**Kick-off: overhead gantry manipulator for palletising**

Small filling and packing plants stack crates, drums and bundled goods by hand or with a hoist. They need an overhead gantry manipulator that picks a load, carries it across a working area, turns it and sets it on a pallet. We expect to build 20 a year.

**What it must do**
- Carry 250 kg, gripper included. Loads measure up to 1.2 x 1.0 m.
- Cover 3.4 x 4.2 m, with 1.9 m of vertical stroke. The gripper's mounting face must come down to 2.2 m above the floor or lower.
- Travel at 2 m/s, lift at 1 m/s, and turn the load through a full circle.
- Move one load from corner to corner, and return empty, every 25 s through two shifts.
- Set a load down within 3 mm of its place.
- Keep the load up if power or compressed air fails.

**Where it stands**
- On a floor of 8 x 9 m, under a roof with 10 m clear. Nothing may hang from the building.
- The slab takes 10 t for machine and load.
- A fork truck 3.0 m high must drive in from either end, through an opening 5 m wide.
- The hall is dry but dusty, and the area is fenced.

**What it connects to**
- 380 V three-phase, and compressed air at 6 bar.
- The customers' grippers: eight M16 screws and two 12 mm dowels, all on a 600 mm circle. They need air and 24 V signals.

**Who builds it**
We are steel fabricators. Our saw takes bars up to 6 m and can't cut very flat mitres.

---

## What the loads come to

The load weighs 2.45 kN. I estimate the vertical ram with its tool plate at 8.1 kN, the carriage at 0.8 t and the bridge at 2.4 t. So the bridge drives move about 4.3 t, the carriage drive 1.9 t and the lift drive 1.1 t.

With the carriage near one end, that runway carries half the bridge and 0.87 of the carriage: 1.2 + 0.87 x 1.9 = 2.85 t, or 28 kN.

A cycle has two crossings of 4.2 m. At 1 m/s² each takes 4.1 s. Four lifts of 1.9 m at 2 m/s² take 2.4 s each. With 2 s for gripping and releasing, that makes 20 s.

## The main choices

| Question | Chosen | Rejected, and why |
|---|---|---|
| Where the ram hangs | Between two girders 720 mm apart | Beside one girder: 10.5 kN at 0.3 m or more twists the same box by 0.0006 rad at mid-span, which is 1.8 mm at the tool, 3 m below. That is over half the placing tolerance |
| Girder section | Welded box 400 mm high, 5 mm webs, 58 kg/m | Rolled 400 mm wide-flange beam, 155 kg/m: 1.4 t more on the slab and on the bridge drives |
| How the ram is lifted | Rack drive, with an air cylinder for the dead weight | Rack drive alone: 10.5 kN at 1 m/s is 10.5 kW, and the motor gives 5.5 kW |
| Bracing at the ends | High tie, with raking props outside the columns | Diagonals from column to column: they close the truck's opening |

## A frame that a truck can enter

Four 350 x 300 x 6 columns carry two 300 x 400 x 8 runways. Under 28 kN at mid-span a runway sags 2.5 mm over 6.2 m. Knee braces shorten the free span to 3.4 m, and the sag to about 0.4 mm.

The cross ties' undersides lie 3,365 mm above the floor. Three outriggers prop their columns across the runways. The fourth, on the column that carries the cables, points along its runway, so three props and the ties take the carriage's push.

The runway is longer than the saw's 6 m. It is a 5,640 mm tube with a stub over each column, joined through end plates. The outriggers lean only 9.5 degrees, too flat a cut for the saw, so each is a folded channel with a welded back.

## Straight tracks on welded beams

Welded beams aren't straight enough to run on. Flat bars are welded on, the beam is stress-relieved and straightened, and the bars are then milled in line, each with a 3 mm shoulder. Hardened 80 x 25 guideways and the racks are screwed against these.

Bridge and carriage ride on twelve blocks, each with 72 mm sealed rollers above, below and beside the guideway. The lower and side rollers are eccentric, to take out play. Four keeper blocks hold the guideways' inner edges, so side load doesn't reach the bridge's pinions.

Midway, the carriage loads each girder with 9.2 kN. The sag is 9,200 x 6,800³ / (48 x 210,000 x 182 million) = 1.6 mm.

The ram is a 300 x 500 box with 5 mm walls. Its four size 45 rails run in blocks at two levels 870 mm apart. At full reach, 0.1 mm of play at the lower level shows as 0.4 mm at the tool.

## What each axis needs and gets

A 20-tooth pinion moves its rack 200 mm a turn, through a 10:1 reducer. Rated force is motor torque x 10 x 0.97 / 31.8 mm.

| Axis | Needed | Rated / peak |
|---|---|---|
| Bridge, two 6 kW drives | 4.3 kN at 1 m/s², up to 2.85 kN of it on one drive, plus rotors and friction | 5.8 / 17.5 kN, half from each drive |
| Carriage, one 6 kW drive | 1.9 kN, plus the same | 2.9 / 8.7 kN |
| Ram, 5.5 kW | 2.65 kN unbalanced + 2.15 kN to accelerate = 4.8 kN, plus rotor and friction | 10.7 / 17.6 kN; at 1 m/s, 5.5 kW give 5.3 kN without rest |
| Turning, 750 W | 51 kg m² x 2 rad/s² = 102 N m | 204 / 612 N m |

The controller keeps the two bridge drives square. While the bridge accelerates, the drive nearer the carriage goes somewhat above its rated 2.9 kN, but stays far below its peak.

## A load that stays up

The cylinder has a 160 mm bore and a 40 mm rod. At 0.42 MPa its 18,850 mm² lift 7.9 kN. A valve at its port shuts if the hose bursts.

Without air, ram and load weigh 10.5 kN and the motor holds 10.7 kN. The brake's 72 N m hold 72 x 10 / 0.0318 = 22.6 kN, twice the weight. So a pressure switch on the hose side of the valve stops the lift and sets the brake when the air drops to 0.2 MPa, about half the working pressure. The cylinder then still lifts 18,850 x 0.2 = 3.8 kN, which leaves the motor 6.7 kN.

At each end of their travel, bridge and carriage trip a slow-down switch and then a limit switch, the ram a limit switch only. Polyurethane buffers come last. The ram's switch trips 60 mm before them, and a stop from 1 m/s in that takes 1 / (2 x 0.06) = 8.3 m/s², reaction time aside. So the ram needs a slow-down point too, or buffers sized for the speed that is left.

## Pieces and processes

Twenty machines a year justify drilling jigs, but no press tools.

| Family | Material | Process, and what it asks |
|---|---|---|
| Columns, runways, braces, ties | S235 tube | Sawn, welded; under 6 m |
| Girders, trucks, carriage, ram | S235 plate | Laser-cut, welded; small holes drilled in jigs |
| Guideway, rack and rail seats | S235 flat bar | Welded on, then milled; needs 5.5 mm of stock |
| Roller blocks | S355 plate, 70 mm | Flame-cut, milled in three set-ups |
| Trays, hoods | S235 sheet, 3 mm | Laser-cut, folded |
| Drive plates | S235 plate | Laser-cut blank, milled |
| Turning pinion | 42CrMo4 | Turned, hobbed, induction-hardened |

Bought: guideways, racks, rails, rollers, slewing ring, motors, reducers, cylinder, energy chains and switches.

## Cables to a gripper that turns

Five servo cables, three signal cables and two air hoses start at a panel on one column. They climb inside it, follow the runway and branch off to their drives and switches along three energy chains, the last of which leads into the ram. A rotary union with a slip ring takes air and signals through the slewing ring to sockets in the tool plate's bore.

## Assembly and service

1. Level the columns on their studs, then bolt on runways, braces and ties.
2. Hook on the roller blocks, lay the trucks on them and bolt down the girders. Only the front truck is dowelled; the rear one finds its place on its own runway.
3. Lower the carriage and stand the cylinder on it. Raise the ram from below, then shim its blocks, master rail first.
4. Fit the lift drive and the turning axis; the bridge's and carriage's drives go on in steps 2 and 3. A draw screw sets each rack mesh.
5. Lay chains and cables, set the balance pressure and its switch, and test the brakes.

For work on the lift, the ram is let down on its buffers and the vent valve is padlocked.

## Check against the brief

- **250 kg:** met with the balance air on, 2.65 kN against the motor's 5.3 kN at 1 m/s; without it, the brake has to hold the load.
- **Area 3.4 x 4.2 m:** met, 3.80 x 4.74 m between limit switches.
- **Stroke 1.9 m, face down to 2.2 m:** met, 2.17 m and 1.92 m.
- **2 m/s, 1 m/s, full turn:** the turn is met, 180 degrees each way. Both speeds need the motors' top speed, with no reserve, and these are 400 V motors on a 380 V supply: 380 / 400 of the top speed would leave about 1.9 and 0.95 m/s, a miss. So the control cabinet gets an autotransformer that gives the drives 400 V under full load. The 50 A breaker passes 50 x 380 x 1.73 = 33 kVA, and it is rated for 35 kVA. At 6,000 and 3,000 turns a minute, / 60 / 10 x 200 mm, the speeds are 2.0 and 1.0 m/s; both are to be tested. Slow-down zones reach 1.1 m in from the travel buffers, so full speed is for the middle.
- **25 s cycle:** to be tested; 20 s calculated. For two shifts, the life of rollers, racks and welds has to be worked out.
- **3 mm placing:** to be tested. The long ram is the main risk; its play and bending, the racks' backlash and the frame's sway must be added up before release.
- **Load stays up:** met as far as the tool plate, if the power or the air fails. Without air the motor's margin is only 1%; the brake is the real holder, and the balance air's pressure switch sets it while the motor still has 6.7 of its 10.7 kN to hold. The customer's gripper must keep its own grip if its air fails; the buyer has yet to confirm this.
- **Floor 8 x 9 m:** met by the gantry alone, 7.25 x 8.18 m.
- **10 m clear, nothing hung from the building:** met. The machine stands on its own columns, and the ram's energy chain reaches 8.5 m.
- **Truck opening 3.0 x 5 m:** met, 3.36 m high and 6.0 m between floor plates.
- **10 t:** met by estimate: 7.5 t plus load, or 8.5 t plus load if the pieces are added up one by one; to be weighed. The latter leaves 1.25 t for the cabinet and the receiver.
- **Gripper face, air and signals:** met in number and size: eight M16 and two 12 mm dowel holes on 600 mm, an air and a signal socket. The dowels sit 170 degrees apart; whether the grippers match is a question for the buyer.
- **380 V and air at 6 bar:** missed as yet. The control cabinet and the air receiver stand apart, need floor of their own and are still to be designed; the model has neither. To be worked out are the cabinet's layout and cooling, the receiver's fittings, and where both stand.
- **Dust:** rollers and slewing ring are sealed and the rail blocks have wipers. Racks and turning gears are open and rely on grease cartridges; their life is to be tested, and if it is short they need covers.
- **Saw limits and 20 a year:** met in length, 5,640 mm at most, and in number, with jigs. The knee braces' flattest mitre, 38 degrees to the tube, has to be checked against the saw.

design.py (build123d, millimetres) builds the pieces and their assembly, and ends with product, the parts list, where each made piece names the folder of its shop programs. Its other words: bodies: what moves as one, the first standing still; joins: how the copies of a body hold; joints: a tree, each at 0 in the pose drawn; stops: copies that meet at the end of a range; couples: gears, screws, belts and cables; cables: drawn only; order: each copy with the way it comes from, and how far; show: about six seconds of the product at work; stands: false if it is held, hung or bolted down; mounted: what a wall, door or bench holds; carries: the load of its use; yearly: how many are made in a year; spec: the ratings, loads, sizes and flows of such a product; drives: what moves each axis; tools: tool points with their payload. Part 1 of 4:

FILE: design.py
"""Overhead twin-girder gantry manipulator: three rack-driven linear axes, an air-balanced ram and a turning tool plate."""

from collections import defaultdict, namedtuple
from contextlib import contextmanager
from functools import cache
from math import acos, atan, ceil, cos, degrees, pi, radians, sin, tan

from build123d import *


# ---------------------------------------------------------------- sizes: screws
CLEAR = {5: 5.5, 6: 6.6, 8: 9, 10: 11, 12: 13.5, 16: 17.5, 20: 22, 24: 26, 36: 39}  # clearance holes
PITCH = {5: 0.8, 6: 1, 8: 1.25, 10: 1.5, 12: 1.75, 16: 2, 24: 3}
CAP_HEAD = {5: (8.5, 4), 6: (10, 5), 8: (13, 6), 10: (16, 8), 12: (18, 10), 16: (24, 14)}  # ISO 4762: head, key
HEX_HEAD = {6: (10, 4), 12: (18, 7.5), 16: (24, 10), 24: (36, 15)}  # ISO 4017: flats, height
NUT_H = 21.5
NUT, NYLON_NUT, JAM_NUT = (24, 36, NUT_H), (6, 10, 5.2), (36, 55, 18)  # thread, flats, height
SOCKET_NUT, COUPLING_NUT = (20, 24, 5), (36, 46, 8)
WASHER, SMALL_WASHER, LOCK_WASHER = (13, 24, 2.5), (6.4, 12, 1.6), (13, 19.5, 2)  # bore, outside, thickness
SINK_D = 26.9  # ISO 10642 M12
DOWEL_D, DOWEL_PRESS, DOWEL_SLIDE, DOWEL_L = 12, 11.96, 12.03, 36  # pressed into the lower piece, sliding in the upper
PIN_D, PIN_PRESS, PIN_L = 8, 7.96, 40  # through a rack into its seat

# ---------------------------------------------------------------- sizes: columns
COLUMN_X, COLUMN_Y = 3100, 3400
COLUMN_W, COLUMN_D, COLUMN_L = 350, 300, 4090
COLUMN_WALL, TUBE_WALL, TUBE_R = 6, 8, 20  # columns and runways
FLOOR_W, FLOOR_IN, FLOOR_OUT, FLOOR_T = 700, 400, 690, 25
FLOOR_WINDOW, COLUMN_WINDOW = (-180, 180, -170, 510), (-135, 135, -110, 110)  # for grout and cables
FOOT_W, FOOT_IN, FOOT_OUT, FOOT_T = 560, 280, 620, 20
STUD_X, STUD_IN, STUD_OUT, STUD_L = 230, 225, 560, 160
STUDS = [(0, -STUD_IN), *[(s * STUD_X, y) for s in (-1, 1) for y in (-STUD_IN, 0, STUD_OUT)]]
ANCHOR_EDGE = 40
ANCHORS = [(s * (FLOOR_W / 2 - ANCHOR_EDGE), y) for s in (-1, 1) for y in (ANCHOR_EDGE - FLOOR_IN, FLOOR_OUT - ANCHOR_EDGE)]
FOOT_Z = FLOOR_T + NUT_H
COLUMN_Z = FOOT_Z + FOOT_T
GUSSET_T, GUSSET_TOE = 10, 15
COLUMN_GUSSET, GUSSET_X, GUSSET_Y = (100, 300), 140, 105
OUTRIGGER_W, OUTRIGGER_D, OUTRIGGER_T, OUTRIGGER_L = 150, 146, 4, 2450
OUTRIGGER_GAP, OUTRIGGER_LEAN = 430, 9.5  # from the column to its outer face, at the foot
CAP_W, CAP_D, CAP_T = 560, 520, 20
CAP_BOLTS = [(s * 215, t * 205) for s in (-1, 1) for t in (-1, 1)]
CAP_SPARE_D, CAP_SPARES = 20, [*[(s * 235, t * 60) for s in (-1, 1) for t in (-1, 1)], (0, -205), (0, 205)]
CAP_Z = COLUMN_Z + COLUMN_L
WAY_D = 100  # cable way through the end plates
HAND_D, HAND_CIRCLE, HAND_COVER_D, HAND_Z = 130, 160, 180, 3900  # hand holes at the loom's turns
CABLE_BAR, CABLE_BAR_BACK = (30, 6), 45  # the loom's drop is tied to it
PANEL_W, PANEL_LOW, PANEL_T, PANEL_Z, SOCKET_CIRCLE = 220, -200, 5, 750, 100
PANEL_SCREWS = [(s * 95, y) for s in (-1, 1) for y in (PANEL_LOW + 15, 95)]
COUPLING_AT, COUPLING_HOLE, COUPLING_TAIL, HOSE_BORE, PANEL_PLAY = (0, -130), 60, 50, 25, 0.5
VENT_THREAD, VENT_PITCH, VENT_START, VENT_GRIP = 33.25, 2.309, 12, 18  # G1, for the vent valve
EARTH_Z = 500  # the frame's earth screw
GROMMET_RIM, GROMMET_LIP = 4, 2.5
SOCKET_THREAD, SOCKET_PITCH_FINE, SOCKET_GRIP, SOCKET_TAIL, SOCKET_PROUD = 20, 1.5, 20, 30, 18

# ---------------------------------------------------------------- sizes: runways, braces, ties
RUNWAY_W, RUNWAY_H, END_T = 300, 400, 12
RUNWAY_L = 2 * COLUMN_X - CAP_W
STUB_L = CAP_W - 2 * END_T  # the tube is joined over the caps, as the saw takes 6 m
RUNWAY_Z = CAP_Z + 2 * CAP_T
RUNWAY_TOP = RUNWAY_Z + RUNWAY_H
END_WING, END_HOLES = 240, (130, 320)
LIFT_X, LIFT_UP, LIFT_HOLE, LIFT_PIPE = 1050, 20, 89, (88.9, 4)
OUTLET_D, RUNWAY_HAND_UP = 80, 280  # where the cables enter and leave the runway
STRUT_W, STRUT_WALL, STRUT_R = 150, 4, 10  # braces and ties
BRACE_L, BRACE_ANGLE = 1950, 52
TIE_L, TIE_Z, TIE_CAP_T, VENT_D = 7090, 3440, 5, 10
PAD_W, PAD_L, PAD_T, FLANGE_T = 250, 290, 20, 12
PAD_HOLE = 120
PAD_BOLTS = [(s * 110, t * 100) for s in (-1, 1) for t in (-1, 1)]
X_STOPS = (-2500, 3170)  # the stops' faces
X_STOP_W, X_STOP_H, X_STOP_T, X_STOP_GUSSET, X_BUFFERS = 150, 385, 20, (140, 350), (220, 305)
BULKHEAD_H, BULKHEAD_T = 120, 8  # inside the beams, under each stop
BIG_BUFFER_D, BUFFER_D, BUFFER_L, BUFFER_STUD = 80, 60, 70, 14

# ---------------------------------------------------------------- sizes: guideways and roller blocks
# A beam is stress-relieved and straightened to 3 mm; then all its beds and shoulders are milled in line, to 0.05 a metre.
Seat = namedtuple("Seat", "bed lip shoulder thick")  # widths of bed and shoulder, the shoulder's height, the bar under the bed
SEAT_T, SEAT_STOCK, SEAT_GAP = 19.5, 5.5, 2
GUIDE_SEAT, RACK_SEAT, RAIL_SEAT = Seat(40, 5, 3, SEAT_T), Seat(22, 13, 3, SEAT_T), Seat(45, 5, 3, 9.5)
GUIDE_W, GUIDE_T, GUIDE_PITCH, GUIDE_HOLE, OVERHANG = 80, 25, 175, 20, 35
SHORT_GUIDE, LONG_GUIDE = 2800, 3150
GUIDE_SINK = 13
X_GUIDE_JOINT = 330
ROLLER_D, ROLLER_W, ROLLER_STUD, ROLLER_STUD_L, ROLLER_PLAY = 72, 29, 24, 49.5, 0.02  # cam follower NUKR 72
ROLLER_PITCH, ROLLER_COLLAR = 1.5, 1
ECCENTRIC_D, ECCENTRIC_L = 28, 22  # NUKRE 72: counter, side, keeper and steady rollers are set by 1 mm each way, from the nut's side
ROLLER_OFF = ROLLER_D / 2 + ROLLER_PLAY
LOAD_SEATS = ((ROLLER_OFF, ROLLER_STUD), (-GUIDE_T - ROLLER_OFF, ECCENTRIC_D))  # above and below the guideway
BLOCK_GAP, BLOCK_T, BLOCK_TOP, BLOCK_DROP = 3, 70, 82, 100
BLOCK_HEEL, BLOCK_LEG, BLOCK_ARM, BLOCK_FILLET = 60, 55, 170, 12
SIDE_ROLLER, STUD_WALL, NUT_BORE, LEAD_IN = 102, 27, 54, 0.5
BLOCK_MID = (BLOCK_ARM - BLOCK_HEEL) / 2
BLOCK_SCREWS = [BLOCK_MID + k * 95 for k in (-1, 0, 1)]
BLOCK_SCREW_OUT = BLOCK_GAP + BLOCK_T / 2
BLOCK_TAP, BLOCK_DRILL = 32, 38
KEEPER_L, KEEPER_H, KEEPER_SCREWS = 150, 73, 55  # its roller clears the seat's shoulder
TOOLING_D, BLOCK_TOOLING = 8, [(-40, -12), (40, -12), (150, 20)]  # holes that hold a piece on the mill
GUIDE_RISE = SEAT_T + GUIDE_T + BLOCK_TOP  # from a beam's top to the plate that rides on it

# ---------------------------------------------------------------- sizes: racks and drives
MODULE, PINION_TEETH, TOOTH_PITCH, PRESSURE, BACKLASH = 3, 20, 10, 20, 0.16  # helical, 200 mm a turn
PINION_R = PINION_TEETH * TOOTH_PITCH / (2 * pi)
HELIX = acos(pi * MODULE / TOOTH_PITCH)
RACK_W, RACK_HOLE, RACK_PITCH, RACK_SINK = 29, 9, 125, 9
RACK_LINE = RACK_W - MODULE
LONG_LENGTH, SHORT_LENGTH = 1875, 1375
LONG_RACK, Z_RACK = (LONG_LENGTH, SHORT_LENGTH, LONG_LENGTH), (SHORT_LENGTH, SHORT_LENGTH)
PINION_W, PINION_L, PINION_HUB, PINION_BORE, SHAFT_SHOULDER, SHAFT_PLAY = 31, 70, 50, 32, 40, 0.02
KEY_W, KEY_H, KEY_SEAT, KEY_WAY, KEY_CORNER = 10, 8, 5, 3.3, 0.5  # DIN 6885
RETAINER_D, RETAINER_T = 45, 5
DECK_T = 20  # trucks, carriage deck and the Z drive's upright
DRIVE_L, DRIVE_W, DRIVE_T, DRIVE_HOLE, DRIVE_SLIDE = 240, 180, 20, 116, 8
DRIVE_SCREWS = [(s * 104, t * 55) for s in (-1, 1) for t in (-1, 1)]
DRIVE_SINK, DRIVE_SINK_D, DRAW_TAP, DRAW_DRILL = 13, 20, 16, 21
SPIGOT_PLAY = 0.15  # the draw screw sets the mesh, so the plate need not locate the reducer closely
DRIVE_TOOLING = [(-88, 0), (88, 0), (0, -78)]
DRAW_W, DRAW_H, DRAW_T, DRAW_GAP = 60, 30, 20, 8
PINION_DROP = GUIDE_RISE + DECK_T + DRIVE_T - SEAT_T - RACK_W / 2  # reducer's face to the middle of the rack
GREASE_AT, GREASE_D, GREASE_H, GREASE_GAP = 170, 50, 90, 2
Motor = namedtuple("Motor", "flange spigot circle screw shaft shaft_l length socket torque peak rpm")
Reducer = namedtuple("Reducer", "flange spigot spigot_l circle screw length nose reach width key motor")
BIG_MOTOR = Motor(142, 130, 165, 10, 32, 58, 300, 260, 9.55, 3, 6000)  # 142 flange, 6 kW
LIFT_MOTOR = Motor(180, 114.3, 200, 12, 35, 79, 290, 250, 35, 1.65, 3000)  # 180 flange, 5.5 kW at 1500 rpm; its drive limits the peak for the reducer
SMALL_MOTOR = Motor(80, 70, 90, 6, 19, 35, 140, 115, 2.39, 3, 3000)  # 80 flange, 750 W
MOTOR_FLANGE_T, MOTOR_SPIGOT_L, PLUG_THREAD, PLUG_GRIP, PLUG_L, SOCKET_H = 12, 5, 23, 10, 60, 25  # M23 x 1 plug
BIG_REDUCER = Reducer(142, 130, 6, 165, 12, 160, 72, PINION_DROP + PINION_W / 2 - PINION_L, PINION_L, 63, BIG_MOTOR)
LIFT_REDUCER = BIG_REDUCER._replace(length=180, motor=LIFT_MOTOR)
RACK_RATIO, C_RATIO, STAGE_YIELD = 10, 40, 0.97
SWITCH_D, SWITCH_GAP, SWITCH_NUT, SWITCH_TAIL, DOG_L, DOG_H, DOG_T = 18, 4, 4, 28, 120, 80, 12  # M18 x 1 inductive switch

# ---------------------------------------------------------------- sizes: bridge
BRIDGE_X, CARRIAGE_Y = 320, 2030  # where bridge and carriage stand
TRUCK_L, TRUCK_IN, TRUCK_OUT = 1530, 3100, 3700
TRUCK_Z = RUNWAY_TOP + GUIDE_RISE
X_GUIDE_EDGE = COLUMN_Y + RUNWAY_W / 2 + OVERHANG
X_RACK_BACK, X_RACK_MID = COLUMN_Y - 135, 810
X_DRIVE = (60, X_RACK_BACK - RACK_LINE - PINION_R)
TRUCK_BLOCKS = [(-660, 1), (BLOCK_MID, -1), (660, -1)]  # load roller, and the way the block's arm points
KEEPER_X, KEEPER_Y = TRUCK_BLOCKS[-1][0] - SIDE_ROLLER, X_GUIDE_EDGE - GUIDE_W - ROLLER_OFF  # across the guideway from the outer side rollers
TRUCK_WINDOW = (270, 460, 3160, 3520)  # under each girder
SPINE_Y, SPINE_H, SPINE_T = 3560, 220, 12
X_SWITCH_X, X_SWITCH_TRACKS = 10, (3330, 3370, 3410)  # limit, reference, slow-down
HUB_AT, HUB_L, HUB_W, HUB_H, HUB_SCREWS = (-110, 3400), 150, 50, 25, 66  # sensor hub
GIRDER_X, GIRDER_W, GIRDER_H = 360, 200, 400
GIRDER_L = 2 * (TRUCK_OUT - END_T)
GIRDER_FLANGE_W, GIRDER_FLANGE_T, WEB_T = 220, 8, 5  # thicknesses
WEB_H = GIRDER_H - 2 * GIRDER_FLANGE_T
SHOE_T, SHOE_IN, SHOE_START = 16, 170, 3120
SHOE_OUT = TRUCK_L / 2 - GIRDER_X
SHOE_BOLTS = [(x, y) for x in (-140, 150) for y in (3200, 3555)]
SHOE_DOWELS = [(-140, 3370), (250, 3280)]
GIRDER_Z = TRUCK_Z + DECK_T + SHOE_T
GIRDER_TOP = GIRDER_Z + GIRDER_H
DIAPHRAGM_T, DIAPHRAGM_PITCH, DIAPHRAGMS, DIAPHRAGM_RIM = 6, 900, 8, 20
GIRDER_LIFT_Y, GIRDER_LIFT_Z, SLEEVE_HOLE, SLEEVE_PIPE = 1170, 185, 76.5, (76.1, 3)
GIRDER_WINGS, GIRDER_HOLE_D, GIRDER_HOLE_UP, WING_HOLE = (160, 260), 80, 305, (175, 80, 70)
BUMPER_H, BUMPER_T, BUMPER_RIBS = 180, 15, (3136, COLUMN_Y, 3515)  # the middle rib backs the buffers
SLOT_W, SLOT_H, MOTOR_SLOT_Y = 130, 70, 3450  # cable slots in the webs
Y_GUIDE_EDGE = GIRDER_X + GIRDER_FLANGE_W / 2 + OVERHANG
Y_RACK_BACK, Y_RACK_MID = 275, 580
Y_STOP_Y, Y_STOP_W, Y_STOP_H, Y_STOP_T, SMALL_GUSSET = 3250, 110, 190, 15, (70, 170)
DECK_BUMPER, Y_BUFFER_UP = (80, 40, 20), GUIDE_RISE - 10
HANGER_Y, HANGER_W, HANGER_H, HANGER_T, HANGER_RIB = 2980, 210, 570, 10, (50, 460)
FRAME_Y, FRAME_W, FRAME_H, FRAME_BAR, FRAME_SILL = -60, 350, 650, 40, 100
HANGER_PAD, HANGER_SCREWS, HANGER_UP = (200, 60, 20), 70, 60

# ---------------------------------------------------------------- sizes: trays and energy chains
BRACKET_W, BRACKET_H, BRACKET_WALL, BRACKET_R, BRACKET_L, SIDE_BRACKET_L = 100, 50, 3, 6, 440, 290
SHEET_T, TRAY_W, GUIDE_ANGLE_L, ANGLE_BASE, ANGLE_H, TROUGH_H = 3, 200, 3070, 55, 90, 45
BRACKET_HOLE_D, BRACKET_HOLES = 10, [(x, s * 28) for x in (40, 330, 420) for s in (-1, 1)]
CLIP_W, CLIP_L, STAY_W, STAYS_X = 25, 180, 70, (-2060, 2755)
X_TRAY, X_TROUGH_L = (310, 4445), 2930  # where angles and trough meet, and the brackets' top
Y_TRAY, Y_TROUGH_L = (-680, 5040), 2760
SIDE_TRAY_Y, SIDE_TRAY_L, SIDE_TRAY_W, SIDE_BRACKET_PITCH = -310, 3150, 120, 1500
Chain = namedtuple("Chain", "width height radius pitch wall screws bracket")
BIG_CHAIN = Chain(170, 64, 175, 70, 10, 58, 1)  # the moving bracket lies inside the loop
SMALL_CHAIN = Chain(100, 45, 125, 45, 7, 35, -1)
CHAIN_BAR, CHAIN_PARTING = 4, 0.3
X_LINKS, Y_LINKS, Z_LINKS = (29, 21, 50), (40, 5, 0), (12, 29, 0)  # links of the fixed and of the moving run, and how far that rises
CHAIN_END = 120  # the fixed end, along the trough
CHAIN_OUT = BRACKET_L - TRAY_W / 2
ARM_L, ARM_REACH, ARM_T, ARM_CHAIN = 115, 290, 6, 190
X_LOOM_Z = X_TRAY[1] + SHEET_T + BIG_CHAIN.height / 2
Y_LOOM_Z = Y_TRAY[1] + SHEET_T + BIG_CHAIN.height / 2
GIRDER_LOOM_Z = X_LOOM_Z + 2 * BIG_CHAIN.radius + X_LINKS[2]
# Each loom crosses from its beam to its trough on a bracket, under a hood that the roller blocks clear by 10 or more
HOOD_W, HOOD_L, HOOD_START, X_HOOD_H, Y_HOOD_H, TROUGH_GATE = BRACKET_W - 2 * BRACKET_R, 170, 30, 78, 53, 130
OUTLET_Z, TRAY_SLOT_Z, Y_CROSSING_Z = X_TRAY[1] + 47, Y_TRAY[1] + 41, Y_TRAY[1] + 22

# ---------------------------------------------------------------- sizes: ram
RAM_X, RAM_Y, RAM_WALL = 300, 500, 5
RAM_Z, RAM_L = 2055, 3795
RAM_TOP = RAM_Z + RAM_L
RAM_HOLE_D, RAM_PERIOD, RAM_FIRST, RAM_BIG_HOLES, RAM_PERIODS = 190, 810, 525, (240, 570), 4
RAM_FLARE, RAM_FLARE_H, RAM_FOOT_HOLE, RAM_INLET = 50, 130, (145, 90), (-60, 60, 60)
RAM_RIM, RAM_GUSSET_X = 40, 130
ARM_RIM, ARM_DIAPHRAGM_T, TIE_HOLE = 60, 10, 10
RAIL_Y, RAIL_Z, RAIL_L, RAIL_STOP = 178, 2280, 3570, (100, 50, 25)
RAIL_W, RAIL_H, RAIL_PITCH, RAIL_SINK, RUNNER_H = 45, 38, 105, 17, 60  # size 45 profile rail
RUNNER_W, RUNNER_L, RUNNER_FLANGE, RUNNER_BODY, RUNNER_SKIRT, RUNNER_PLAY = 120, 140, 18, 86, 9.5, 0.03
SHIM_L, SHIM_W, SHIM_T = 110, 118, 2  # chosen at assembly, to fill the gap between a block and its milled pad
RUNNER_PAD, DATUM_PAD = Seat(RUNNER_W, 0, 0, 6.5), Seat(RUNNER_W, 10, 5, 6.5)
RUNNER_ALONG, RUNNER_ACROSS = 80, 100
RUNNER_SCREWS = [(s * RUNNER_ALONG / 2, t * RUNNER_ACROSS / 2) for s in (-1, 1) for t in (-1, 1)]
Z_RACK_MID = 4470
HEAD_T, COVER_T, COVER_X, COVER_Y = 15, 15, 540, 280
COVER_SCREWS = [(s * 120, y) for s in (-1, 1) for y in (-220, 0, 220)]
TOP_BUFFER_X, TOP_BUFFERS_Y, FOOT_BUFFERS_Y = 232, (-190, 0, 190), (-50, 50)
TOP_PAD, EYE_AT = (160, 90, 120), -40
SHELF_Z, SHELF_W, SHELF_OUT, SHELF_T, SHELF_GUSSET = 2290, 200, 115, 15, (90, 80)
LIFT_ARM_Z, LIFT_ARM_W, LIFT_ARM_L, LIFT_ARM_T, LIFT_ARM_GUSSET = 2525, 160, 285, 20, (270, 100)
RAM_FLANGE_T, TONGUE_W, TONGUE_Y = 20, 200, 520
LUG_W, LUG_H, LUG_T = 100, 110, 10

# ---------------------------------------------------------------- sizes: turning axis
C_MODULE, RING_TEETH, C_TEETH, C_PINION_W, C_BACKLASH = 4, 140, 60, 45, 0.2
C_DRIVE_Y = C_MODULE * (RING_TEETH + C_TEETH) / 2
RING_BORE, RING_RACE, RING_RIM, RING_H, RING_INNER_H, RING_STEP, RING_FACE = 310, 420, 530, 90, 70, 10, 50
RING_INNER_CIRCLE, RING_OUTER_CIRCLE, RING_SCREWS, RING_TAP = 350, 480, 12, 30
RING_SEAT, RING_PLAY, RING_ROOM = 3, 0.06, 5  # each ring stands in a milled groove, on a pilot in its H7 bore
FLANGE_Z = RAM_Z - RAM_FLANGE_T
RING_Z = FLANGE_Z + RING_SEAT
TOOL_D, TOOL_T, TOOL_BORE, TOOL_CIRCLE = 650, 19.5, 280, 600
TOOL_DOWEL_ANGLES = (0, 170)  # a tool goes on one way only
PAYLOAD = 250  # kg, gripper included
TOOL_TOP = RING_Z - RING_H + RING_SEAT
TOOL_Z = TOOL_TOP - TOOL_T
SMALL_REDUCER = Reducer(120, 90, 6, 108, 8, 130, 0, RAM_Z - RING_Z + RING_STEP + 3, C_PINION_W, 40, SMALL_MOTOR)
C_GREASE_AT, INDEX_AT = (70, 302), (120, 0)  # over the pinion's teeth; over the union's arm
UNION_D, UNION_L, UNION_FLANGE, UNION_FLANGE_T, UNION_CIRCLE = 60, 100, 100, 8, 82  # rotary union with slip ring
UNION_PORTS, UNION_PORT_L, ROTOR_D, ROTOR_L, ROTOR_PORT_DOWN, TANG = ((-14, 12), (-14, -12)), 8, 44, 72, 26, (36, 10, 16)
UNION_ARM_T, UNION_ARM_W, UNION_ARM_L, UNION_ARM_SPAN, TOOL_SOCKET_Y = 6, 60, 160, 200, 75
UNION_ARM_SCREWS = [(150, -18), (150, 18)]

# ---------------------------------------------------------------- sizes: carriage
DECK_X, DECK_FRONT, DECK_REAR = 1220, -730, 690
DECK_Z = GIRDER_TOP + GUIDE_RISE
DECK_TOP = DECK_Z + DECK_T
WINDOW_X, WINDOW_FRONT, WINDOW_REAR = 410, -265, 340
DECK_BLOCKS = [(-580, 1), (BLOCK_MID, -1), (580, -1)]
RAIL_X = RAM_X / 2 + RAIL_SEAT.thick
CHEEK_X, CHEEK_T, CHEEK_Z = RAIL_X + RUNNER_H + SHIM_T + RUNNER_PAD.thick, 12, 4600
CHEEK_FRONT, CHEEK_REAR, CROSS_T, CROSS_H, CROSS_IN, CROSS_HOLE = -300, 375, 12, 490, 20, 240
LOW_RUNNER_Z, HIGH_RUNNER_Z = 4660, 5530
STRIKE_W, STRIKE_T, LOW_STRIKE_L = 40, 15, 200
STEADY_L, STEADY_OUT, STEADY_H, STEADY_SCREWS = 160, 85, 70, 55
STEADY_TOP = GIRDER_Z - SEAT_T - GUIDE_T - BLOCK_GAP
STEADY_ROLLER = GIRDER_X - GUIDE_W / 2 - ROLLER_OFF - CHEEK_X - CHEEK_T
UPRIGHT_W, UPRIGHT_TOP, UPRIGHT_WINDOW, UPRIGHT_GUSSET_Y, BASE_W = 540, 405, (130, 190), 90, 100
BRACKET_SEAT, GUIDE_BASE = Seat(BASE_W, 0, 0, 4.5), Seat(BASE_W, 0, 0, 14.5)  # their milled faces meet
UPRIGHT_FOOT = BRACKET_SEAT.thick + GUIDE_BASE.thick
BASE_SCREWS, BASE_DOWELS = [(y, 60) for y in (-210, -40, 40, 210)], [(-140, 60), (140, 60)]
Y_DRIVE = (Y_RACK_BACK + RACK_LINE + PINION_R, 560)
Z_DRIVE_Z, Z_MOUNT_Y = 5560, RAM_Y / 2 + GUIDE_RISE
Z_MOUNT_W, Z_MOUNT_H, Z_BASE_L, BASE_T, Z_MOUNT_GUSSET, Z_GUSSET_X = 320, 410, 150, 15, (120, 190), 145
Z_BASE_SCREWS = [(s * 95, y) for s in (-1, 1) for y in (60, 120)]
Y_SWITCH_Y, Y_SWITCH_TRACKS = 360, (-400, -360, -320, -280)  # limit, reference, limit, slow-down
Z_SWITCH_Z, Z_SWITCH_TRACKS = 5700, (-135, -95, -55)
BOX_AT, BOX_W, BOX_D, BOX_H, BOX_SCREWS = (-345, 590), 130, 190, 300, 80
POST_AT, POST_W, POST_D, POST_WALL, POST_R, POST_L, POST_RIB = (-230, -640), 200, 80, 6, 12, 2200, (1840, 25, 10)
Z_CHAIN_X, Z_BEND_Z = -185, 7195
Z_CHAIN_Y = POST_AT[1] + POST_D / 2 + SMALL_CHAIN.height / 2
LUG_Y = Z_CHAIN_Y + 2 * SMALL_CHAIN.radius + SMALL_CHAIN.height / 2
CYLINDER_Y, CYLINDER_D, CYLINDER_L, CYLINDER_FLANGE, CYLINDER_FLANGE_T = -458, 190, 2670, 220, 20
CYLINDER_BORE, CYLINDER_CAP, ROD_D, PISTON_H, PISTON_LOW, PORT_L = 160, 70, 40, 60, 120, 25
PORT_Z, PORT_BOSS, PORT_THREAD, PORT_PITCH, PORT_GRIP, PORT_BORE, VALVE_L = CYLINDER_CAP + 20, 40, 26.44, 1.814, 16, 22, 80  # G3/4
BALANCE_SWITCH_AT, BALANCE_SWITCH_D, BALANCE_SWITCH_L = 28, 24, 80  # along the burst valve; its length, with its plug, counts from the valve's axis
CYLINDER_SCREWS = [(s * 90, t * 90) for s in (-1, 1) for t in (-1, 1)]
ROD_THREAD, ROD_THREAD_L, JOINT_D, JOINT_H, JOINT_STUD = 36, 40, 85, 150, 60  # M36 x 2 rod end
REGULATOR_AT, REGULATOR_W, REGULATOR_H, REGULATOR_SCREWS = (-430, -660), 70, 90, 48

EAST, WEST, NORTH, SOUTH, UP, DOWN = (1, 0, 0), (-1, 0, 0), (0, 1, 0), (0, -1, 0), (0, 0, 1), (0, 0, -1)
SIDES = (-1, 1)
LOW = (Align.CENTER, Align.CENTER, Align.MIN)
HIGH = (Align.CENTER, Align.CENTER, Align.MAX)


# ================================================================ features and families of pieces
def row(length, pitch):
    """Evenly spaced places about the middle of a length."""
    count = ceil(length / pitch)
    return [(k - (count - 1) / 2) * pitch for k in range(count)]


def end_to_end(lengths):
    """The middles of lengths that are butted, about the middle of them all."""
    return [sum(lengths[:k]) + (length - sum(lengths)) / 2 for k, length in enumerate(lengths)]


def ring(diameter, count, start=0):
    return [(diameter / 2 * cos(radians(start + 360 * k / count)), diameter / 2 * sin(radians(start + 360 * k / count))) for k in range(count)]


def level(z):
    return Plane.XY.offset(z)


def disc(d, z0, z1, at=((0, 0),), mode=Mode.ADD):
    """Adds round bosses between two heights to the piece that is being built."""
    with Locations(*[(x, y, min(z0, z1)) for x, y in at]):
        Cylinder(d / 2, abs(z1 - z0), align=LOW, mode=mode)


def bore(d, z0, z1, at=((0, 0),)):
    disc(d, z0, z1, at, Mode.SUBTRACT)


def drilled(d, at):
    """Holes through the whole piece, along z."""
    with Locations(*at):
        Hole(d / 2)


def outline(*corners):
    """A sketch of straight sides."""
    with BuildSketch() as sketch:
        Polygon(*corners, align=None)
    return sketch.sketch


def span(x0, x1, y0, y1, radius=0):
    """A rectangular sketch between limits."""
    with BuildSketch() as sketch:
        with Locations(((x0 + x1) / 2, (y0 + y1) / 2)):
            Rectangle(x1 - x0, y1 - y0)
        if radius:
            fillet(sketch.vertices(), radius)
    return sketch.sketch


def flat(length, width, thickness):
    """A plain plate or bar, lying on z = 0."""
    with BuildPart() as piece:
        Box(length, width, thickness, align=LOW)
    return piece.part


def gusset(width, height):
    """A rib for an inside corner at the origin, with clipped toes and room for the corner's bead."""
    toe = GUSSET_TOE
    with BuildPart() as piece:
        extrude(outline((toe, 0), (width, 0), (width, toe), (toe, height), (0, height), (0, toe)), GUSSET_T / 2, both=True)
    return piece.part


def tube_section(width, height, wall, radius):
    with BuildSketch(Plane.YZ) as section:
        RectangleRounded(width, height, radius)
        RectangleRounded(width - 2 * wall, height - 2 * wall, radius - wall, mode=Mode.SUBTRACT)
    return section.sketch


def tube(width, height, wall, radius, length):
    with BuildPart() as piece:
        extrude(tube_section(width, height, wall, radius), length)
    return piece.part


def pipe(size, length):
    with BuildPart() as piece:
        Cylinder(size[0] / 2, length)
        Hole(size[0] / 2 - size[1])
    return piece.part


def folded_section(width, height, t, both=True):
    """Sheet that lies on z = 0, with a flange up along +y and, for a channel, along -y too. The bends' inner radius is t."""
    with BuildSketch(Plane.YZ) as section:
        for inset, mode in ((0, Mode.ADD), (t, Mode.SUBTRACT)):
            with BuildSketch(mode=mode) as skin:
                with Locations((0 if both else -inset, inset)):
                    Rectangle(width - 2 * inset * both, height, align=(Align.CENTER, Align.MIN))
                corners = skin.vertices().group_by(Axis.Y)[0].sort_by(Axis.X)
                fillet(corners if both else corners[-1], 2 * t - inset)
    return section.sketch


def seat(size, length, *holes):
    """A flat bar that is welded on and then milled: the bed is z = 0, the shoulder's face y = 0. holes: diameter and places."""
    with BuildPart() as piece:
        extrude(span(-length / 2, length / 2, -size.lip, size.bed), -size.thick)
        if size.lip:
            extrude(span(-length / 2, length / 2, -size.lip, 0), size.shoulder)
        for d, points in holes:
            drilled(d, points)
    return piece.part


def guide_seat(guide):
    """Two of them lie under one guideway."""
    return seat(GUIDE_SEAT, guide / 2 - SEAT_GAP, (12, [(x, GUIDE_HOLE) for x in row(guide / 2, GUIDE_PITCH)]))


def rack_pins(length):
    """Reamed through rack and seat together, once the rack is screwed against the shoulder."""
    return [(s * (length / 2 - RACK_PITCH), RACK_HOLE) for s in SIDES]


def rack_seat(length):
    return seat(RACK_SEAT, length - SEAT_GAP, (8, [(x, RACK_HOLE) for x in row(length, RACK_PITCH)]), (PIN_PRESS, rack_pins(length)))


def bulkhead(width):
    """It hangs from a beam's top wall, y = 0, and takes a stop's load into the side walls."""
    half, clip = width / 2, GUSSET_TOE
    with BuildPart() as piece:
        extrude(outline((-half, -BULKHEAD_H), (half, -BULKHEAD_H), (half, -clip), (half - clip, 0), (clip - half, 0), (-half, -clip)), BULKHEAD_T / 2, both=True)
    return piece.part


def ring_seat(pilot, rim, face, inward):
    """A groove for a slewing ring, in the face at this height. It leaves a pilot, with a lead-in, for the ring's bore."""
    inner, outer, floor = (pilot - RING_PLAY) / 2, rim / 2 + RING_ROOM, face + inward * RING_SEAT
    section = outline((inner - LEAD_IN, face), (outer, face), (outer, floor), (inner, floor), (inner, face + inward * LEAD_IN))
    revolve(Plane.XZ * section, Axis.Z, mode=Mode.SUBTRACT)


def drive_holes(place, grease_side):
    """Where a rack drive at this place pierces its plate: the reducer's nose, the four screws, the grease nozzle."""
    spot = lambda x, y: tuple((place * Pos(x, y)).position)[:2]
    drilled(DRIVE_HOLE, [spot(0, 0)])
    drilled(12, [spot(*p) for p in (*DRIVE_SCREWS, (grease_side * GREASE_AT, PINION_R))])


def gear_outline(module, teeth, pressure, height, backlash):
    """Involute teeth, one of them on +x. height: the normal module."""
    pitch_r = module * teeth / 2
    base_r, root_r, tip_r = pitch_r * cos(pressure), pitch_r - 1.25 * height, pitch_r + height
    involute = lambda r: tan(acos(base_r / r)) - acos(base_r / r)
    half = lambda r: (pi * module / 2 - backlash) / (2 * pitch_r) + involute(pitch_r) - involute(max(r, base_r))
    start = max(base_r, root_r)
    radii = [start + (tip_r - start) * (k / 4) ** 1.5 for k in range(5)]
    edges = []
    for k in range(teeth):
        point = lambda r, a: (r * cos(a + 2 * pi * k / teeth), r * sin(a + 2 * pi * k / teeth), 0)
        for side in SIDES:
            edges.append(Edge.make_spline([point(r, side * half(r)) for r in radii]))
            if start > root_r:
                edges.append(Edge.make_line(point(root_r, side * half(start)), point(start, side * half(start))))
        edges.append(Edge.make_three_point_arc(point(tip_r, -half(tip_r)), point(tip_r, 0), point(tip_r, half(tip_r))))
        edges.append(Edge.make_three_point_arc(point(root_r, half(start)), point(root_r, pi / teeth), point(root_r, 2 * pi / teeth - half(start))))
    return Face(Wire(edges))


def keyed_bore(width):
    """A pinion's bore between z = 0 and its width, with the keyway on +x and a lead-in at each end."""
    bore(PINION_BORE, 0, width)
    for z, turn in ((0, 0), (width, 180)):
        with Locations(Pos(0, 0, z) * Rot(turn, 0, 0)):
            Cone(PINION_BORE / 2 + LEAD_IN, PINION_BORE / 2, LEAD_IN, align=LOW, mode=Mode.SUBTRACT)
    extrude(span(0, PINION_BORE / 2 + KEY_WAY, -KEY_W / 2, KEY_W / 2, KEY_CORNER), width, mode=Mode.SUBTRACT)


# ================================================================ columns
HAND_SCREWS, SOCKETS = ring(HAND_CIRCLE, 4, 45), [*ring(SOCKET_CIRCLE, 8, 180), (0, 0)]


@cache
def make_floor_plate():
    with BuildPart() as piece:
        extrude(span(-FLOOR_W / 2, FLOOR_W / 2, -FLOOR_IN, FLOOR_OUT), FLOOR_T)
        extrude(span(*FLOOR_WINDOW, 30), FLOOR_T, mode=Mode.SUBTRACT)
        drilled(24, STUDS)
        drilled(CLEAR[20], ANCHORS)  # for the building's anchors
    return piece.part


@cache
def make_foot_plate():
    with BuildPart() as piece:
        extrude(span(-FOOT_W / 2, FOOT_W / 2, -FOOT_IN, FOOT_OUT), FOOT_T)
        drilled(CLEAR[24], STUDS)
        extrude(span(*COLUMN_WINDOW, 30), FOOT_T, mode=Mode.SUBTRACT)
    return piece.part


@cache
def make_column():
    return tube(COLUMN_W, COLUMN_D, COLUMN_WALL, TUBE_R, COLUMN_L)


@cache
def make_feed_column():
    """The column that the cables climb in: a window behind the connector panel, and a hand hole under the cap."""
    hand = HAND_Z - PANEL_Z
    screws = [*PANEL_SCREWS, (0, EARTH_Z - PANEL_Z), *[(across, hand + up) for across, up in HAND_SCREWS]]
    with BuildPart() as piece:
        extrude(tube_section(COLUMN_W, COLUMN_D, COLUMN_WALL, TUBE_R), COLUMN_L)
        for d, points in ((HAND_D, [(0, 0), (0, hand)]), (COUPLING_HOLE, [COUPLING_AT]), (6, screws)):
            bore(d, 0, -COLUMN_D / 2, [(PANEL_Z - COLUMN_Z + up, across) for across, up in points])
    return piece.part


@cache
def make_hand_cover():
    with BuildPart() as piece:
        Cylinder(HAND_COVER_D / 2, SHEET_T, align=LOW)
        drilled(CLEAR[6], HAND_SCREWS)
    return piece.part


@cache
def make_cable_bar():
    return flat(COLUMN_W - 2 * COLUMN_WALL, *CABLE_BAR)


@cache
def make_column_gusset():
    return gusset(*COLUMN_GUSSET)


@cache
def make_outrigger():
    """A channel, closed by a welded back, as the saw can't scarf a tube so flat."""
    lean, gap = radians(OUTRIGGER_LEAN), OUTRIGGER_GAP
    heel = 2 * OUTRIGGER_T
    scarf_start, scarf_end = (gap - OUTRIGGER_D * cos(lean)) / sin(lean), (gap - OUTRIGGER_L * sin(lean)) / cos(lean)
    with BuildPart() as piece:
        extrude(folded_section(OUTRIGGER_W, OUTRIGGER_D, OUTRIGGER_T), OUTRIGGER_L)
        with BuildSketch(Plane.XZ):
            Polygon((heel * tan(lean), 0), (OUTRIGGER_L, 0), (OUTRIGGER_L, scarf_end), (scarf_start, OUTRIGGER_D),
                    (OUTRIGGER_D * tan(lean), OUTRIGGER_D), (heel * tan(lean), heel), align=None)
        extrude(amount=OUTRIGGER_W, both=True, mode=Mode.INTERSECT)
    return piece.part


@cache
def make_outrigger_back():
    """It lies on the channel's flanges, and stops a millimetre short of foot plate and column."""
    lean, depth = radians(OUTRIGGER_LEAN), OUTRIGGER_D + OUTRIGGER_T
    with BuildPart() as piece:
        extrude(span(depth * tan(lean) + 1, (OUTRIGGER_GAP - depth * cos(lean)) / sin(lean) - 1, -OUTRIGGER_W / 2, OUTRIGGER_W / 2), OUTRIGGER_T)
    return piece.part


@cache
def make_cap_plate():
    """Both the column's cap and the runway's shoe."""
    with BuildPart() as piece:
        Box(CAP_W, CAP_D, CAP_T, align=LOW)
        drilled(CLEAR[24], CAP_BOLTS)
        drilled(CAP_SPARE_D, CAP_SPARES)
        extrude(span(*COLUMN_WINDOW, 30), CAP_T, mode=Mode.SUBTRACT)
    return piece.part


@cache
def make_connector_panel():
    with BuildPart() as piece:
        extrude(span(-PANEL_W / 2, PANEL_W / 2, PANEL_LOW, PANEL_W / 2, 10), PANEL_T)
        drilled(SOCKET_THREAD + PANEL_PLAY, SOCKETS)
        drilled(COUPLING_NUT[0] + PANEL_PLAY, [COUPLING_AT])
        drilled(CLEAR[6], PANEL_SCREWS)
    return piece.part


# ================================================================ runways, braces and ties
def trough_brackets(trough):
    """Along a tray, from where its angles and its trough meet."""
    first, last = BRACKET_W / 2 - GUIDE_ANGLE_L, trough - BRACKET_W / 2
    return [first, first / 2, 0, last / 2, last]


OUTLET_X = X_TRAY[0] + trough_brackets(X_TROUGH_L)[3]
TRAY_SLOT_Y = Y_TRAY[0] - trough_brackets(Y_TROUGH_L)[3]


def runway(outlet):
    with BuildPart() as piece:
        extrude(tube_section(RUNWAY_W, RUNWAY_H, TUBE_WALL, TUBE_R), RUNWAY_L / 2, both=True)
        with BuildSketch(Plane.XZ):
            with Locations((-LIFT_X, LIFT_UP), (LIFT_X, LIFT_UP)):
                Circle(LIFT_HOLE / 2)
        extrude(amount=RUNWAY_W / 2, both=True, mode=Mode.SUBTRACT)
        if outlet:
            with BuildSketch(Plane.XZ):
                with Locations((OUTLET_X, OUTLET_Z - RUNWAY_Z - RUNWAY_H / 2)):
                    Circle(OUTLET_D / 2)
            extrude(amount=RUNWAY_W / 2, mode=Mode.SUBTRACT)
            with BuildSketch(Plane.XZ):  # a hand hole across from it
                with Locations((OUTLET_X, RUNWAY_HAND_UP - RUNWAY_H / 2)):
                    Circle(HAND_D / 2)
                    with Locations(*HAND_SCREWS):
                        Circle(6 / 2)
            extrude(amount=-RUNWAY_W / 2, mode=Mode.SUBTRACT)
    return piece.part


@cache
def make_front_runway():
    return runway(outlet=True)


@cache
def make_rear_runway():
    return runway(outlet=False)


@cache
def make_runway_stub():
    with BuildPart() as piece:
        extrude(tube_section(RUNWAY_W, RUNWAY_H, TUBE_WALL, TUBE_R), STUB_L / 2, both=True)
        bore(OUTLET_D, 0, -RUNWAY_H / 2)
    return piece.part


@cache
def make_runway_end_plate():
    half = [(CAP_D / 2, 0), (CAP_D / 2, GUSSET_TOE), (RUNWAY_W / 2, END_WING), (RUNWAY_W / 2, RUNWAY_H)]
    with BuildPart() as piece:
        extrude(outline(*half, *[(-x, y) for x, y in half[::-1]]), END_T / 2, both=True)
        drilled(WAY_D, [(0, y) for y in END_HOLES])
    return piece.part


@cache
def make_runway_sleeve():
    return pipe(LIFT_PIPE, RUNWAY_W)


@cache
def make_knee_brace():
    foot, head, half = tan(radians(BRACE_ANGLE)), -tan(radians(90 - BRACE_ANGLE)), STRUT_W / 2
    with BuildPart() as piece:
        extrude(tube_section(STRUT_W, STRUT_W, STRUT_WALL, STRUT_R), BRACE_L + STRUT_W, both=True)
        mitres = outline((-half * foot, -half), (BRACE_L - half * head, -half), (BRACE_L + half * head, half), (half * foot, half))
        extrude(mitres, STRUT_W, both=True, mode=Mode.INTERSECT)
    return piece.part


@cache
def make_cross_tie():
    with BuildPart() as piece:
        extrude(tube_section(STRUT_W, STRUT_W, STRUT_WALL, STRUT_R), TIE_L / 2)  # two halves butt-welded
        bore(VENT_D, 0, -STRUT_W / 2, [(TIE_L / 4, 0)])
    return piece.part


@cache
def make_tie_cap():
    with BuildPart() as piece:
        extrude(span(-STRUT_W / 2, STRUT_W / 2, -STRUT_W / 2, STRUT_W / 2, STRUT_R), TIE_CAP_T)
    return piece.part


@cache
def make_strut_pad():
    with BuildPart() as piece:
        Box(PAD_L, PAD_W, PAD_T, align=LOW)
        drilled(16, PAD_BOLTS)
        drilled(PAD_HOLE, [(0, 0)])
    return piece.part


@cache
def make_strut_flange():
    with BuildPart() as piece:
        Box(PAD_L, PAD_W, FLANGE_T, align=LOW)
        drilled(CLEAR[16], PAD_BOLTS)
        drilled(2 * VENT_D, [(0, 0)])
    return piece.part


@cache
def make_short_seat():
    return guide_seat(SHORT_GUIDE)


@cache
def make_long_seat():
    return guide_seat(LONG_GUIDE)


@cache
def make_long_rack_seat():
    return rack_seat(LONG_LENGTH)


@cache
def make_short_rack_seat():
    return rack_seat(SHORT_LENGTH)


@cache
def make_runway_bulkhead():
    return bulkhead(RUNWAY_W - 2 * TUBE_WALL)


@cache
def make_runway_stop():
    with BuildPart() as piece:
        extrude(span(-X_STOP_W / 2, X_STOP_W / 2, 0, X_STOP_H), X_STOP_T)
        drilled(12, [(0, y) for y in X_BUFFERS])
    return piece.part


@cache
def make_stop_gusset():
    return gusset(*X_STOP_GUSSET)


@cache
def make_switch_dog():
    with BuildPart() as piece:
        extrude(span(-DOG_L / 2, DOG_L / 2, 0, DOG_H), DOG_T / 2, both=True)
    return piece.part


# ================================================================ trays
@cache
def make_tray_bracket():
    with BuildPart() as piece:
        extrude(tube_section(BRACKET_W, BRACKET_H, BRACKET_WALL, BRACKET_R), BRACKET_L)
        bore(BRACKET_HOLE_D, 0, -BRACKET_H / 2, BRACKET_HOLES)
    return piece.part


@cache
def make_bracket_cap():
    with BuildPart() as piece:
        extrude(span(-BRACKET_W / 2, BRACKET_W / 2, -BRACKET_H / 2, BRACKET_H / 2, BRACKET_R), SHEET_T)
    return piece.part


@cache
def make_tray_clip():
    leg, t = CLIP_W, SHEET_T
    with BuildPart() as piece:
        extrude(Plane.YZ * outline((0, 0), (leg, 0), (leg, t), (t, t), (t, leg), (0, leg)), CLIP_L / 2, both=True)
    return piece.part


@cache
def make_tray_stay():
    return tube(STAY_W, BRACKET_H, BRACKET_WALL, BRACKET_R, SIDE_BRACKET_L)


@cache
def make_side_bracket():
    return tube(BRACKET_W, BRACKET_H, BRACKET_WALL, BRACKET_R, SIDE_BRACKET_L)


@cache
def make_guide_angle():
    with BuildPart() as piece:
        extrude(folded_section(ANGLE_BASE, ANGLE_H, SHEET_T, both=False), GUIDE_ANGLE_L / 2, both=True)
    return piece.part


def hood(height):
    with BuildPart() as piece:
        extrude(folded_section(HOOD_W, height, SHEET_T), HOOD_L)
    return piece.part


@cache
def make_runway_hood():
    return hood(X_HOOD_H)


@cache
def make_girder_hood():
    return hood(Y_HOOD_H)


def trough(length):
    gate = trough_brackets(length)[3]
    with BuildPart() as piece:
        extrude(folded_section(TRAY_W, TROUGH_H, SHEET_T), length)
        extrude(span(gate - TROUGH_GATE / 2, gate + TROUGH_GATE / 2, TRAY_W / 2 - 3 * SHEET_T, TRAY_W / 2), TROUGH_H, mode=Mode.SUBTRACT)  # for the loom
        drilled(CLEAR[6], [(CHAIN_END - BIG_CHAIN.pitch / 2, s * BIG_CHAIN.screws) for s in SIDES])
    return piece.part


@cache
def make_runway_trough():
    return trough(X_TROUGH_L)


@cache
def make_girder_trough():
    return trough(Y_TROUGH_L)


@cache
def make_side_tray():
    with BuildPart() as piece:
        extrude(folded_section(SIDE_TRAY_W, TROUGH_H, SHEET_T), SIDE_TRAY_L)
    return piece.part


ARM_H = Y_LOOM_Z + 2 * BIG_CHAIN.radius - BIG_CHAIN.height / 2 - DECK_TOP


@cache
def make_chain_arm():
    """An angle that carries an energy chain's moving end on its back."""
    with BuildPart() as piece:
        extrude(folded_section(ARM_REACH, ARM_H, ARM_T, both=False), -ARM_L)
        drilled(6, [(-BIG_CHAIN.pitch / 2, ARM_REACH / 2 - ARM_CHAIN + s * BIG_CHAIN.screws) for s in SIDES])
    return piece.part


# ================================================================ roller blocks and drive parts
def roller_seat(depth, d):
    """At the present location, from the nut's side: the nut's counterbore, then the stud's H7 seat with its lead-in."""
    Cylinder(NUT_BORE / 2, depth - STUD_WALL, align=HIGH, mode=Mode.SUBTRACT)
    Cylinder(d / 2, depth, align=HIGH, mode=Mode.SUBTRACT)
    with Locations((0, 0, -depth)):
        Cone(d / 2 + LEAD_IN, d / 2, LEAD_IN, align=LOW, mode=Mode.SUBTRACT)


def roller_block(hand):
    """x along the guideway, y outward from its edge, z up from its top. hand: the way the side roller's arm points."""
    outer = BLOCK_GAP + BLOCK_T
    with BuildPart() as piece:
        with BuildSketch(Plane.XZ.offset(-outer)) as side:
            corners = [(-BLOCK_HEEL, -BLOCK_DROP), (BLOCK_LEG, -BLOCK_DROP), (BLOCK_LEG, BLOCK_GAP), (BLOCK_ARM, BLOCK_GAP), (BLOCK_ARM, BLOCK_TOP), (-BLOCK_HEEL, BLOCK_TOP)]
            Polygon(*[(hand * x, z) for x, z in corners[::hand]], align=None)
            fillet(side.vertices().sort_by_distance((hand * BLOCK_LEG, BLOCK_GAP))[0], BLOCK_FILLET)
        extrude(amount=BLOCK_T)
        for z, d in LOAD_SEATS:
            with Locations(Plane((0, outer, z), z_dir=NORTH)):
                roller_seat(BLOCK_T, d)
        with Locations(*[Plane((hand * x, outer, z), z_dir=NORTH) for x, z in BLOCK_TOOLING]):
            Hole(TOOLING_D / 2)
        with Locations((hand * SIDE_ROLLER, ROLLER_OFF, BLOCK_TOP)):
            roller_seat(BLOCK_TOP - BLOCK_GAP, ECCENTRIC_D)
        bore(16, BLOCK_TOP - BLOCK_TAP, BLOCK_TOP, [(hand * x, BLOCK_SCREW_OUT) for x in BLOCK_SCREWS])
        bore(16 - PITCH[16], BLOCK_TOP - BLOCK_DRILL, BLOCK_TOP, [(hand * x, BLOCK_SCREW_OUT) for x in BLOCK_SCREWS])
    return piece.part


@cache
def make_right_roller_block():
    return roller_block(1)


@cache
def make_left_roller_block():
    return roller_block(-1)


@cache
def make_keeper_block():
    """It hangs under a truck, z = 0, with a roller on the guideway's inner edge."""
    screws = [(s * KEEPER_SCREWS, 0) for s in SIDES]
    with BuildPart() as piece:
        Box(KEEPER_L, BLOCK_T, KEEPER_H, align=HIGH)
        roller_seat(KEEPER_H, ECCENTRIC_D)
        bore(16, -BLOCK_TAP, 0, screws)
        bore(16 - PITCH[16], -BLOCK_DRILL, 0, screws)
    return piece.part

@cache
def make_steady_block():
    """x along the girder, y out from the housing's cheek, z = 0 at its top."""
    with BuildPart() as piece:
        Box(STEADY_L, STEADY_OUT, STEADY_H, align=(Align.CENTER, Align.MIN, Align.MAX))
        with Locations(Plane((0, STEADY_ROLLER, -STEADY_H), z_dir=DOWN)):
            roller_seat(STEADY_H, ECCENTRIC_D)
        with Locations(*[Plane((s * STEADY_SCREWS, 0, -STEADY_H / 2), z_dir=NORTH) for s in SIDES]):
            Hole(CLEAR[12] / 2)
    return piece.part


@cache
def make_drive_plate():
    """The reducer stands on z = 0; slots let the draw screw pull it toward the rack, along +y."""
    with BuildPart() as piece:
        extrude(span(-DRIVE_L / 2, DRIVE_L / 2, -DRIVE_W / 2, DRIVE_W / 2), -DRIVE_T)
        drilled(BIG_REDUCER.spigot + SPIGOT_PLAY, [(0, 0)])  # for the 142 reducer's 130 h7 spigot
        chamfer(piece.edges().filter_by(GeomType.CIRCLE).sort_by(Axis.Z)[-1], LEAD_IN)
        drilled(CLEAR[12], ring(BIG_REDUCER.circle, 4, 45))
        drilled(TOOLING_D, DRIVE_TOOLING)
        bore(DRIVE_SINK_D, -DRIVE_T, DRIVE_SINK - DRIVE_T, ring(BIG_REDUCER.circle, 4, 45))
        with BuildSketch():
            with Locations(*DRIVE_SCREWS):
                SlotCenterToCenter(2 * DRIVE_SLIDE, CLEAR[12], rotation=90)
        extrude(amount=-DRIVE_T, mode=Mode.SUBTRACT)
        with Locations(Plane((0, DRIVE_W / 2, -DRIVE_T / 2), z_dir=NORTH)):
            Cylinder(8 / 2, DRAW_TAP, align=HIGH, mode=Mode.SUBTRACT)
            Cylinder((8 - PITCH[8]) / 2, DRAW_DRILL, align=HIGH, mode=Mode.SUBTRACT)
    return piece.part


@cache
def make_draw_block():
    with BuildPart() as piece:
        extrude(span(-DRAW_W / 2, DRAW_W / 2, 0, DRAW_H), DRAW_T)
        drilled(CLEAR[8], [(0, DRIVE_T / 2)])
    return piece.part


@cache
def make_pinion_retainer():
    with BuildPart() as piece:
        Cylinder(RETAINER_D / 2, RETAINER_T, align=LOW)
        chamfer(piece.edges().filter_by(GeomType.CIRCLE).sort_by(Axis.Z)[-1], 2 * LEAD_IN)
        Hole(CLEAR[12] / 2)
    return piece.part


# ================================================================ bridge
def block_screws(blocks):
    return [roller + way * x for roller, way in blocks for x in BLOCK_SCREWS]


def side_rollers(blocks):
    """The plate above each has a hole, through which its eccentric is set and its nut is locked."""
    return [roller + way * SIDE_ROLLER for roller, way in blocks]


KEEPER_HOLES = [(KEEPER_X + s * KEEPER_SCREWS, KEEPER_Y) for s in SIDES]


@cache
def make_truck_plate():
    """y counts from the runway's middle. The front truck's plate is turned over."""
    local = lambda points: [(x, y - COLUMN_Y) for x, y in points]
    with BuildPart() as piece:
        extrude(span(-TRUCK_L / 2, TRUCK_L / 2, TRUCK_IN - COLUMN_Y, TRUCK_OUT - COLUMN_Y), DECK_T / 2, both=True)
        inner, outer, near, far = TRUCK_WINDOW
        for x0, x1 in ((inner, outer), (-outer, -inner)):
            extrude(span(x0, x1, near - COLUMN_Y, far - COLUMN_Y, 30), DECK_T, both=True, mode=Mode.SUBTRACT)
        drilled(CLEAR[16], local((x, X_GUIDE_EDGE + BLOCK_SCREW_OUT) for x in block_screws(TRUCK_BLOCKS)))
        drilled(CLEAR[16], local((s * x, y) for s in SIDES for x, y in KEEPER_HOLES))
        drilled(NUT_BORE, local([*[(x, X_GUIDE_EDGE + ROLLER_OFF) for x in side_rollers(TRUCK_BLOCKS)], *[(s * KEEPER_X, KEEPER_Y) for s in SIDES]]))
        drilled(16, local((s * (GIRDER_X + x), y) for s in SIDES for x, y in SHOE_BOLTS))
        drilled(DOWEL_PRESS, local((s * (GIRDER_X + x), y) for s in SIDES for x, y in SHOE_DOWELS))
        drive_holes(Pos(X_DRIVE[0], X_DRIVE[1] - COLUMN_Y), -1)
        drilled(SWITCH_D, local((X_SWITCH_X, y) for y in X_SWITCH_TRACKS))
        drilled(6, local((HUB_AT[0], HUB_AT[1] + s * HUB_SCREWS) for s in SIDES))
    return piece.part


@cache
def make_truck_spine():
    with BuildPart() as piece:
        extrude(span(SHOE_IN - GIRDER_X + GUSSET_TOE, GIRDER_X - SHOE_IN - GUSSET_TOE, 0, SPINE_H), SPINE_T / 2, both=True)
    return piece.part


@cache
def make_girder_flange():
    return flat(GIRDER_L, GIRDER_FLANGE_W, GIRDER_FLANGE_T)


def girder_web(slots=()):
    """y counts from the girder's underside."""
    with BuildPart() as piece:
        with BuildSketch():
            add(span(-GIRDER_L / 2, GIRDER_L / 2, GIRDER_FLANGE_T, GIRDER_FLANGE_T + WEB_H))
            with Locations(*[(s * GIRDER_LIFT_Y, GIRDER_LIFT_Z) for s in SIDES]):
                Circle(SLEEVE_HOLE / 2, mode=Mode.SUBTRACT)
            for x, z in slots:
                with Locations((x, z - GIRDER_Z)):
                    SlotOverall(SLOT_W, SLOT_H, mode=Mode.SUBTRACT)
        extrude(amount=WEB_T / 2, both=True)
    return piece.part


@cache
def make_girder_web():
    return girder_web()


@cache
def make_tray_web():
    return girder_web([(TRAY_SLOT_Y, TRAY_SLOT_Z)])


@cache
def make_motor_web():
    return girder_web([(s * MOTOR_SLOT_Y, GIRDER_LOOM_Z) for s in SIDES])


def frame_plate(width, height, rim, thickness, ties=()):
    """A diaphragm: a plate with a window for the cables, and holes for their ties."""
    with BuildPart() as piece:
        with BuildSketch():
            Rectangle(width, height)
            RectangleRounded(width - 2 * rim, height - 2 * rim, 20, mode=Mode.SUBTRACT)
        extrude(amount=thickness)
        if ties:
            drilled(TIE_HOLE, ties)
    return piece.part


@cache
def make_girder_diaphragm():
    return frame_plate(GIRDER_W - 2 * WEB_T, WEB_H, DIAPHRAGM_RIM, DIAPHRAGM_T)


@cache
def make_girder_bulkhead():
    return bulkhead(GIRDER_W - 2 * WEB_T)


@cache
def make_girder_sleeve():
    return pipe(SLEEVE_PIPE, GIRDER_W)


@cache
def make_girder_end_plate():
    """x points away from the other girder."""
    half, toe = GIRDER_FLANGE_W / 2, GUSSET_TOE
    with BuildPart() as piece:
        extrude(outline((-SHOE_IN, 0), (SHOE_OUT, 0), (SHOE_OUT, toe), (half, GIRDER_WINGS[1]), (half, GIRDER_H),
                        (-half, GIRDER_H), (-half, GIRDER_WINGS[0]), (-SHOE_IN, toe)), END_T / 2, both=True)
        drilled(GIRDER_HOLE_D, [(0, GIRDER_LOOM_Z - GIRDER_Z), (0, GIRDER_HOLE_UP)])
        drilled(WING_HOLE[2], [WING_HOLE[:2]])
    return piece.part


@cache
def make_girder_shoe():
    """x points away from the other girder; y counts from the runway's middle."""
    local = lambda points: [(x, y - COLUMN_Y) for x, y in points]
    with BuildPart() as piece:
        extrude(span(-SHOE_IN, SHOE_OUT, SHOE_START - COLUMN_Y, TRUCK_OUT - COLUMN_Y), SHOE_T / 2, both=True)
        drilled(CLEAR[16], local([*SHOE_BOLTS, *[(x - GIRDER_X, X_GUIDE_EDGE + BLOCK_SCREW_OUT) for x in block_screws(TRUCK_BLOCKS[2:])]]))
        drilled(CLEAR[16], local((x - GIRDER_X, y) for x, y in KEEPER_HOLES))
        drilled(NUT_BORE, local((KEEPER_X - GIRDER_X, y) for y in (KEEPER_Y, X_GUIDE_EDGE + ROLLER_OFF)))
        drilled(DOWEL_SLIDE, local(SHOE_DOWELS))
    return piece.part


@cache
def make_bumper_plate():
    return flat(BUMPER_RIBS[-1] - BUMPER_RIBS[0] + GUSSET_T + GUSSET_TOE, BUMPER_H, BUMPER_T)
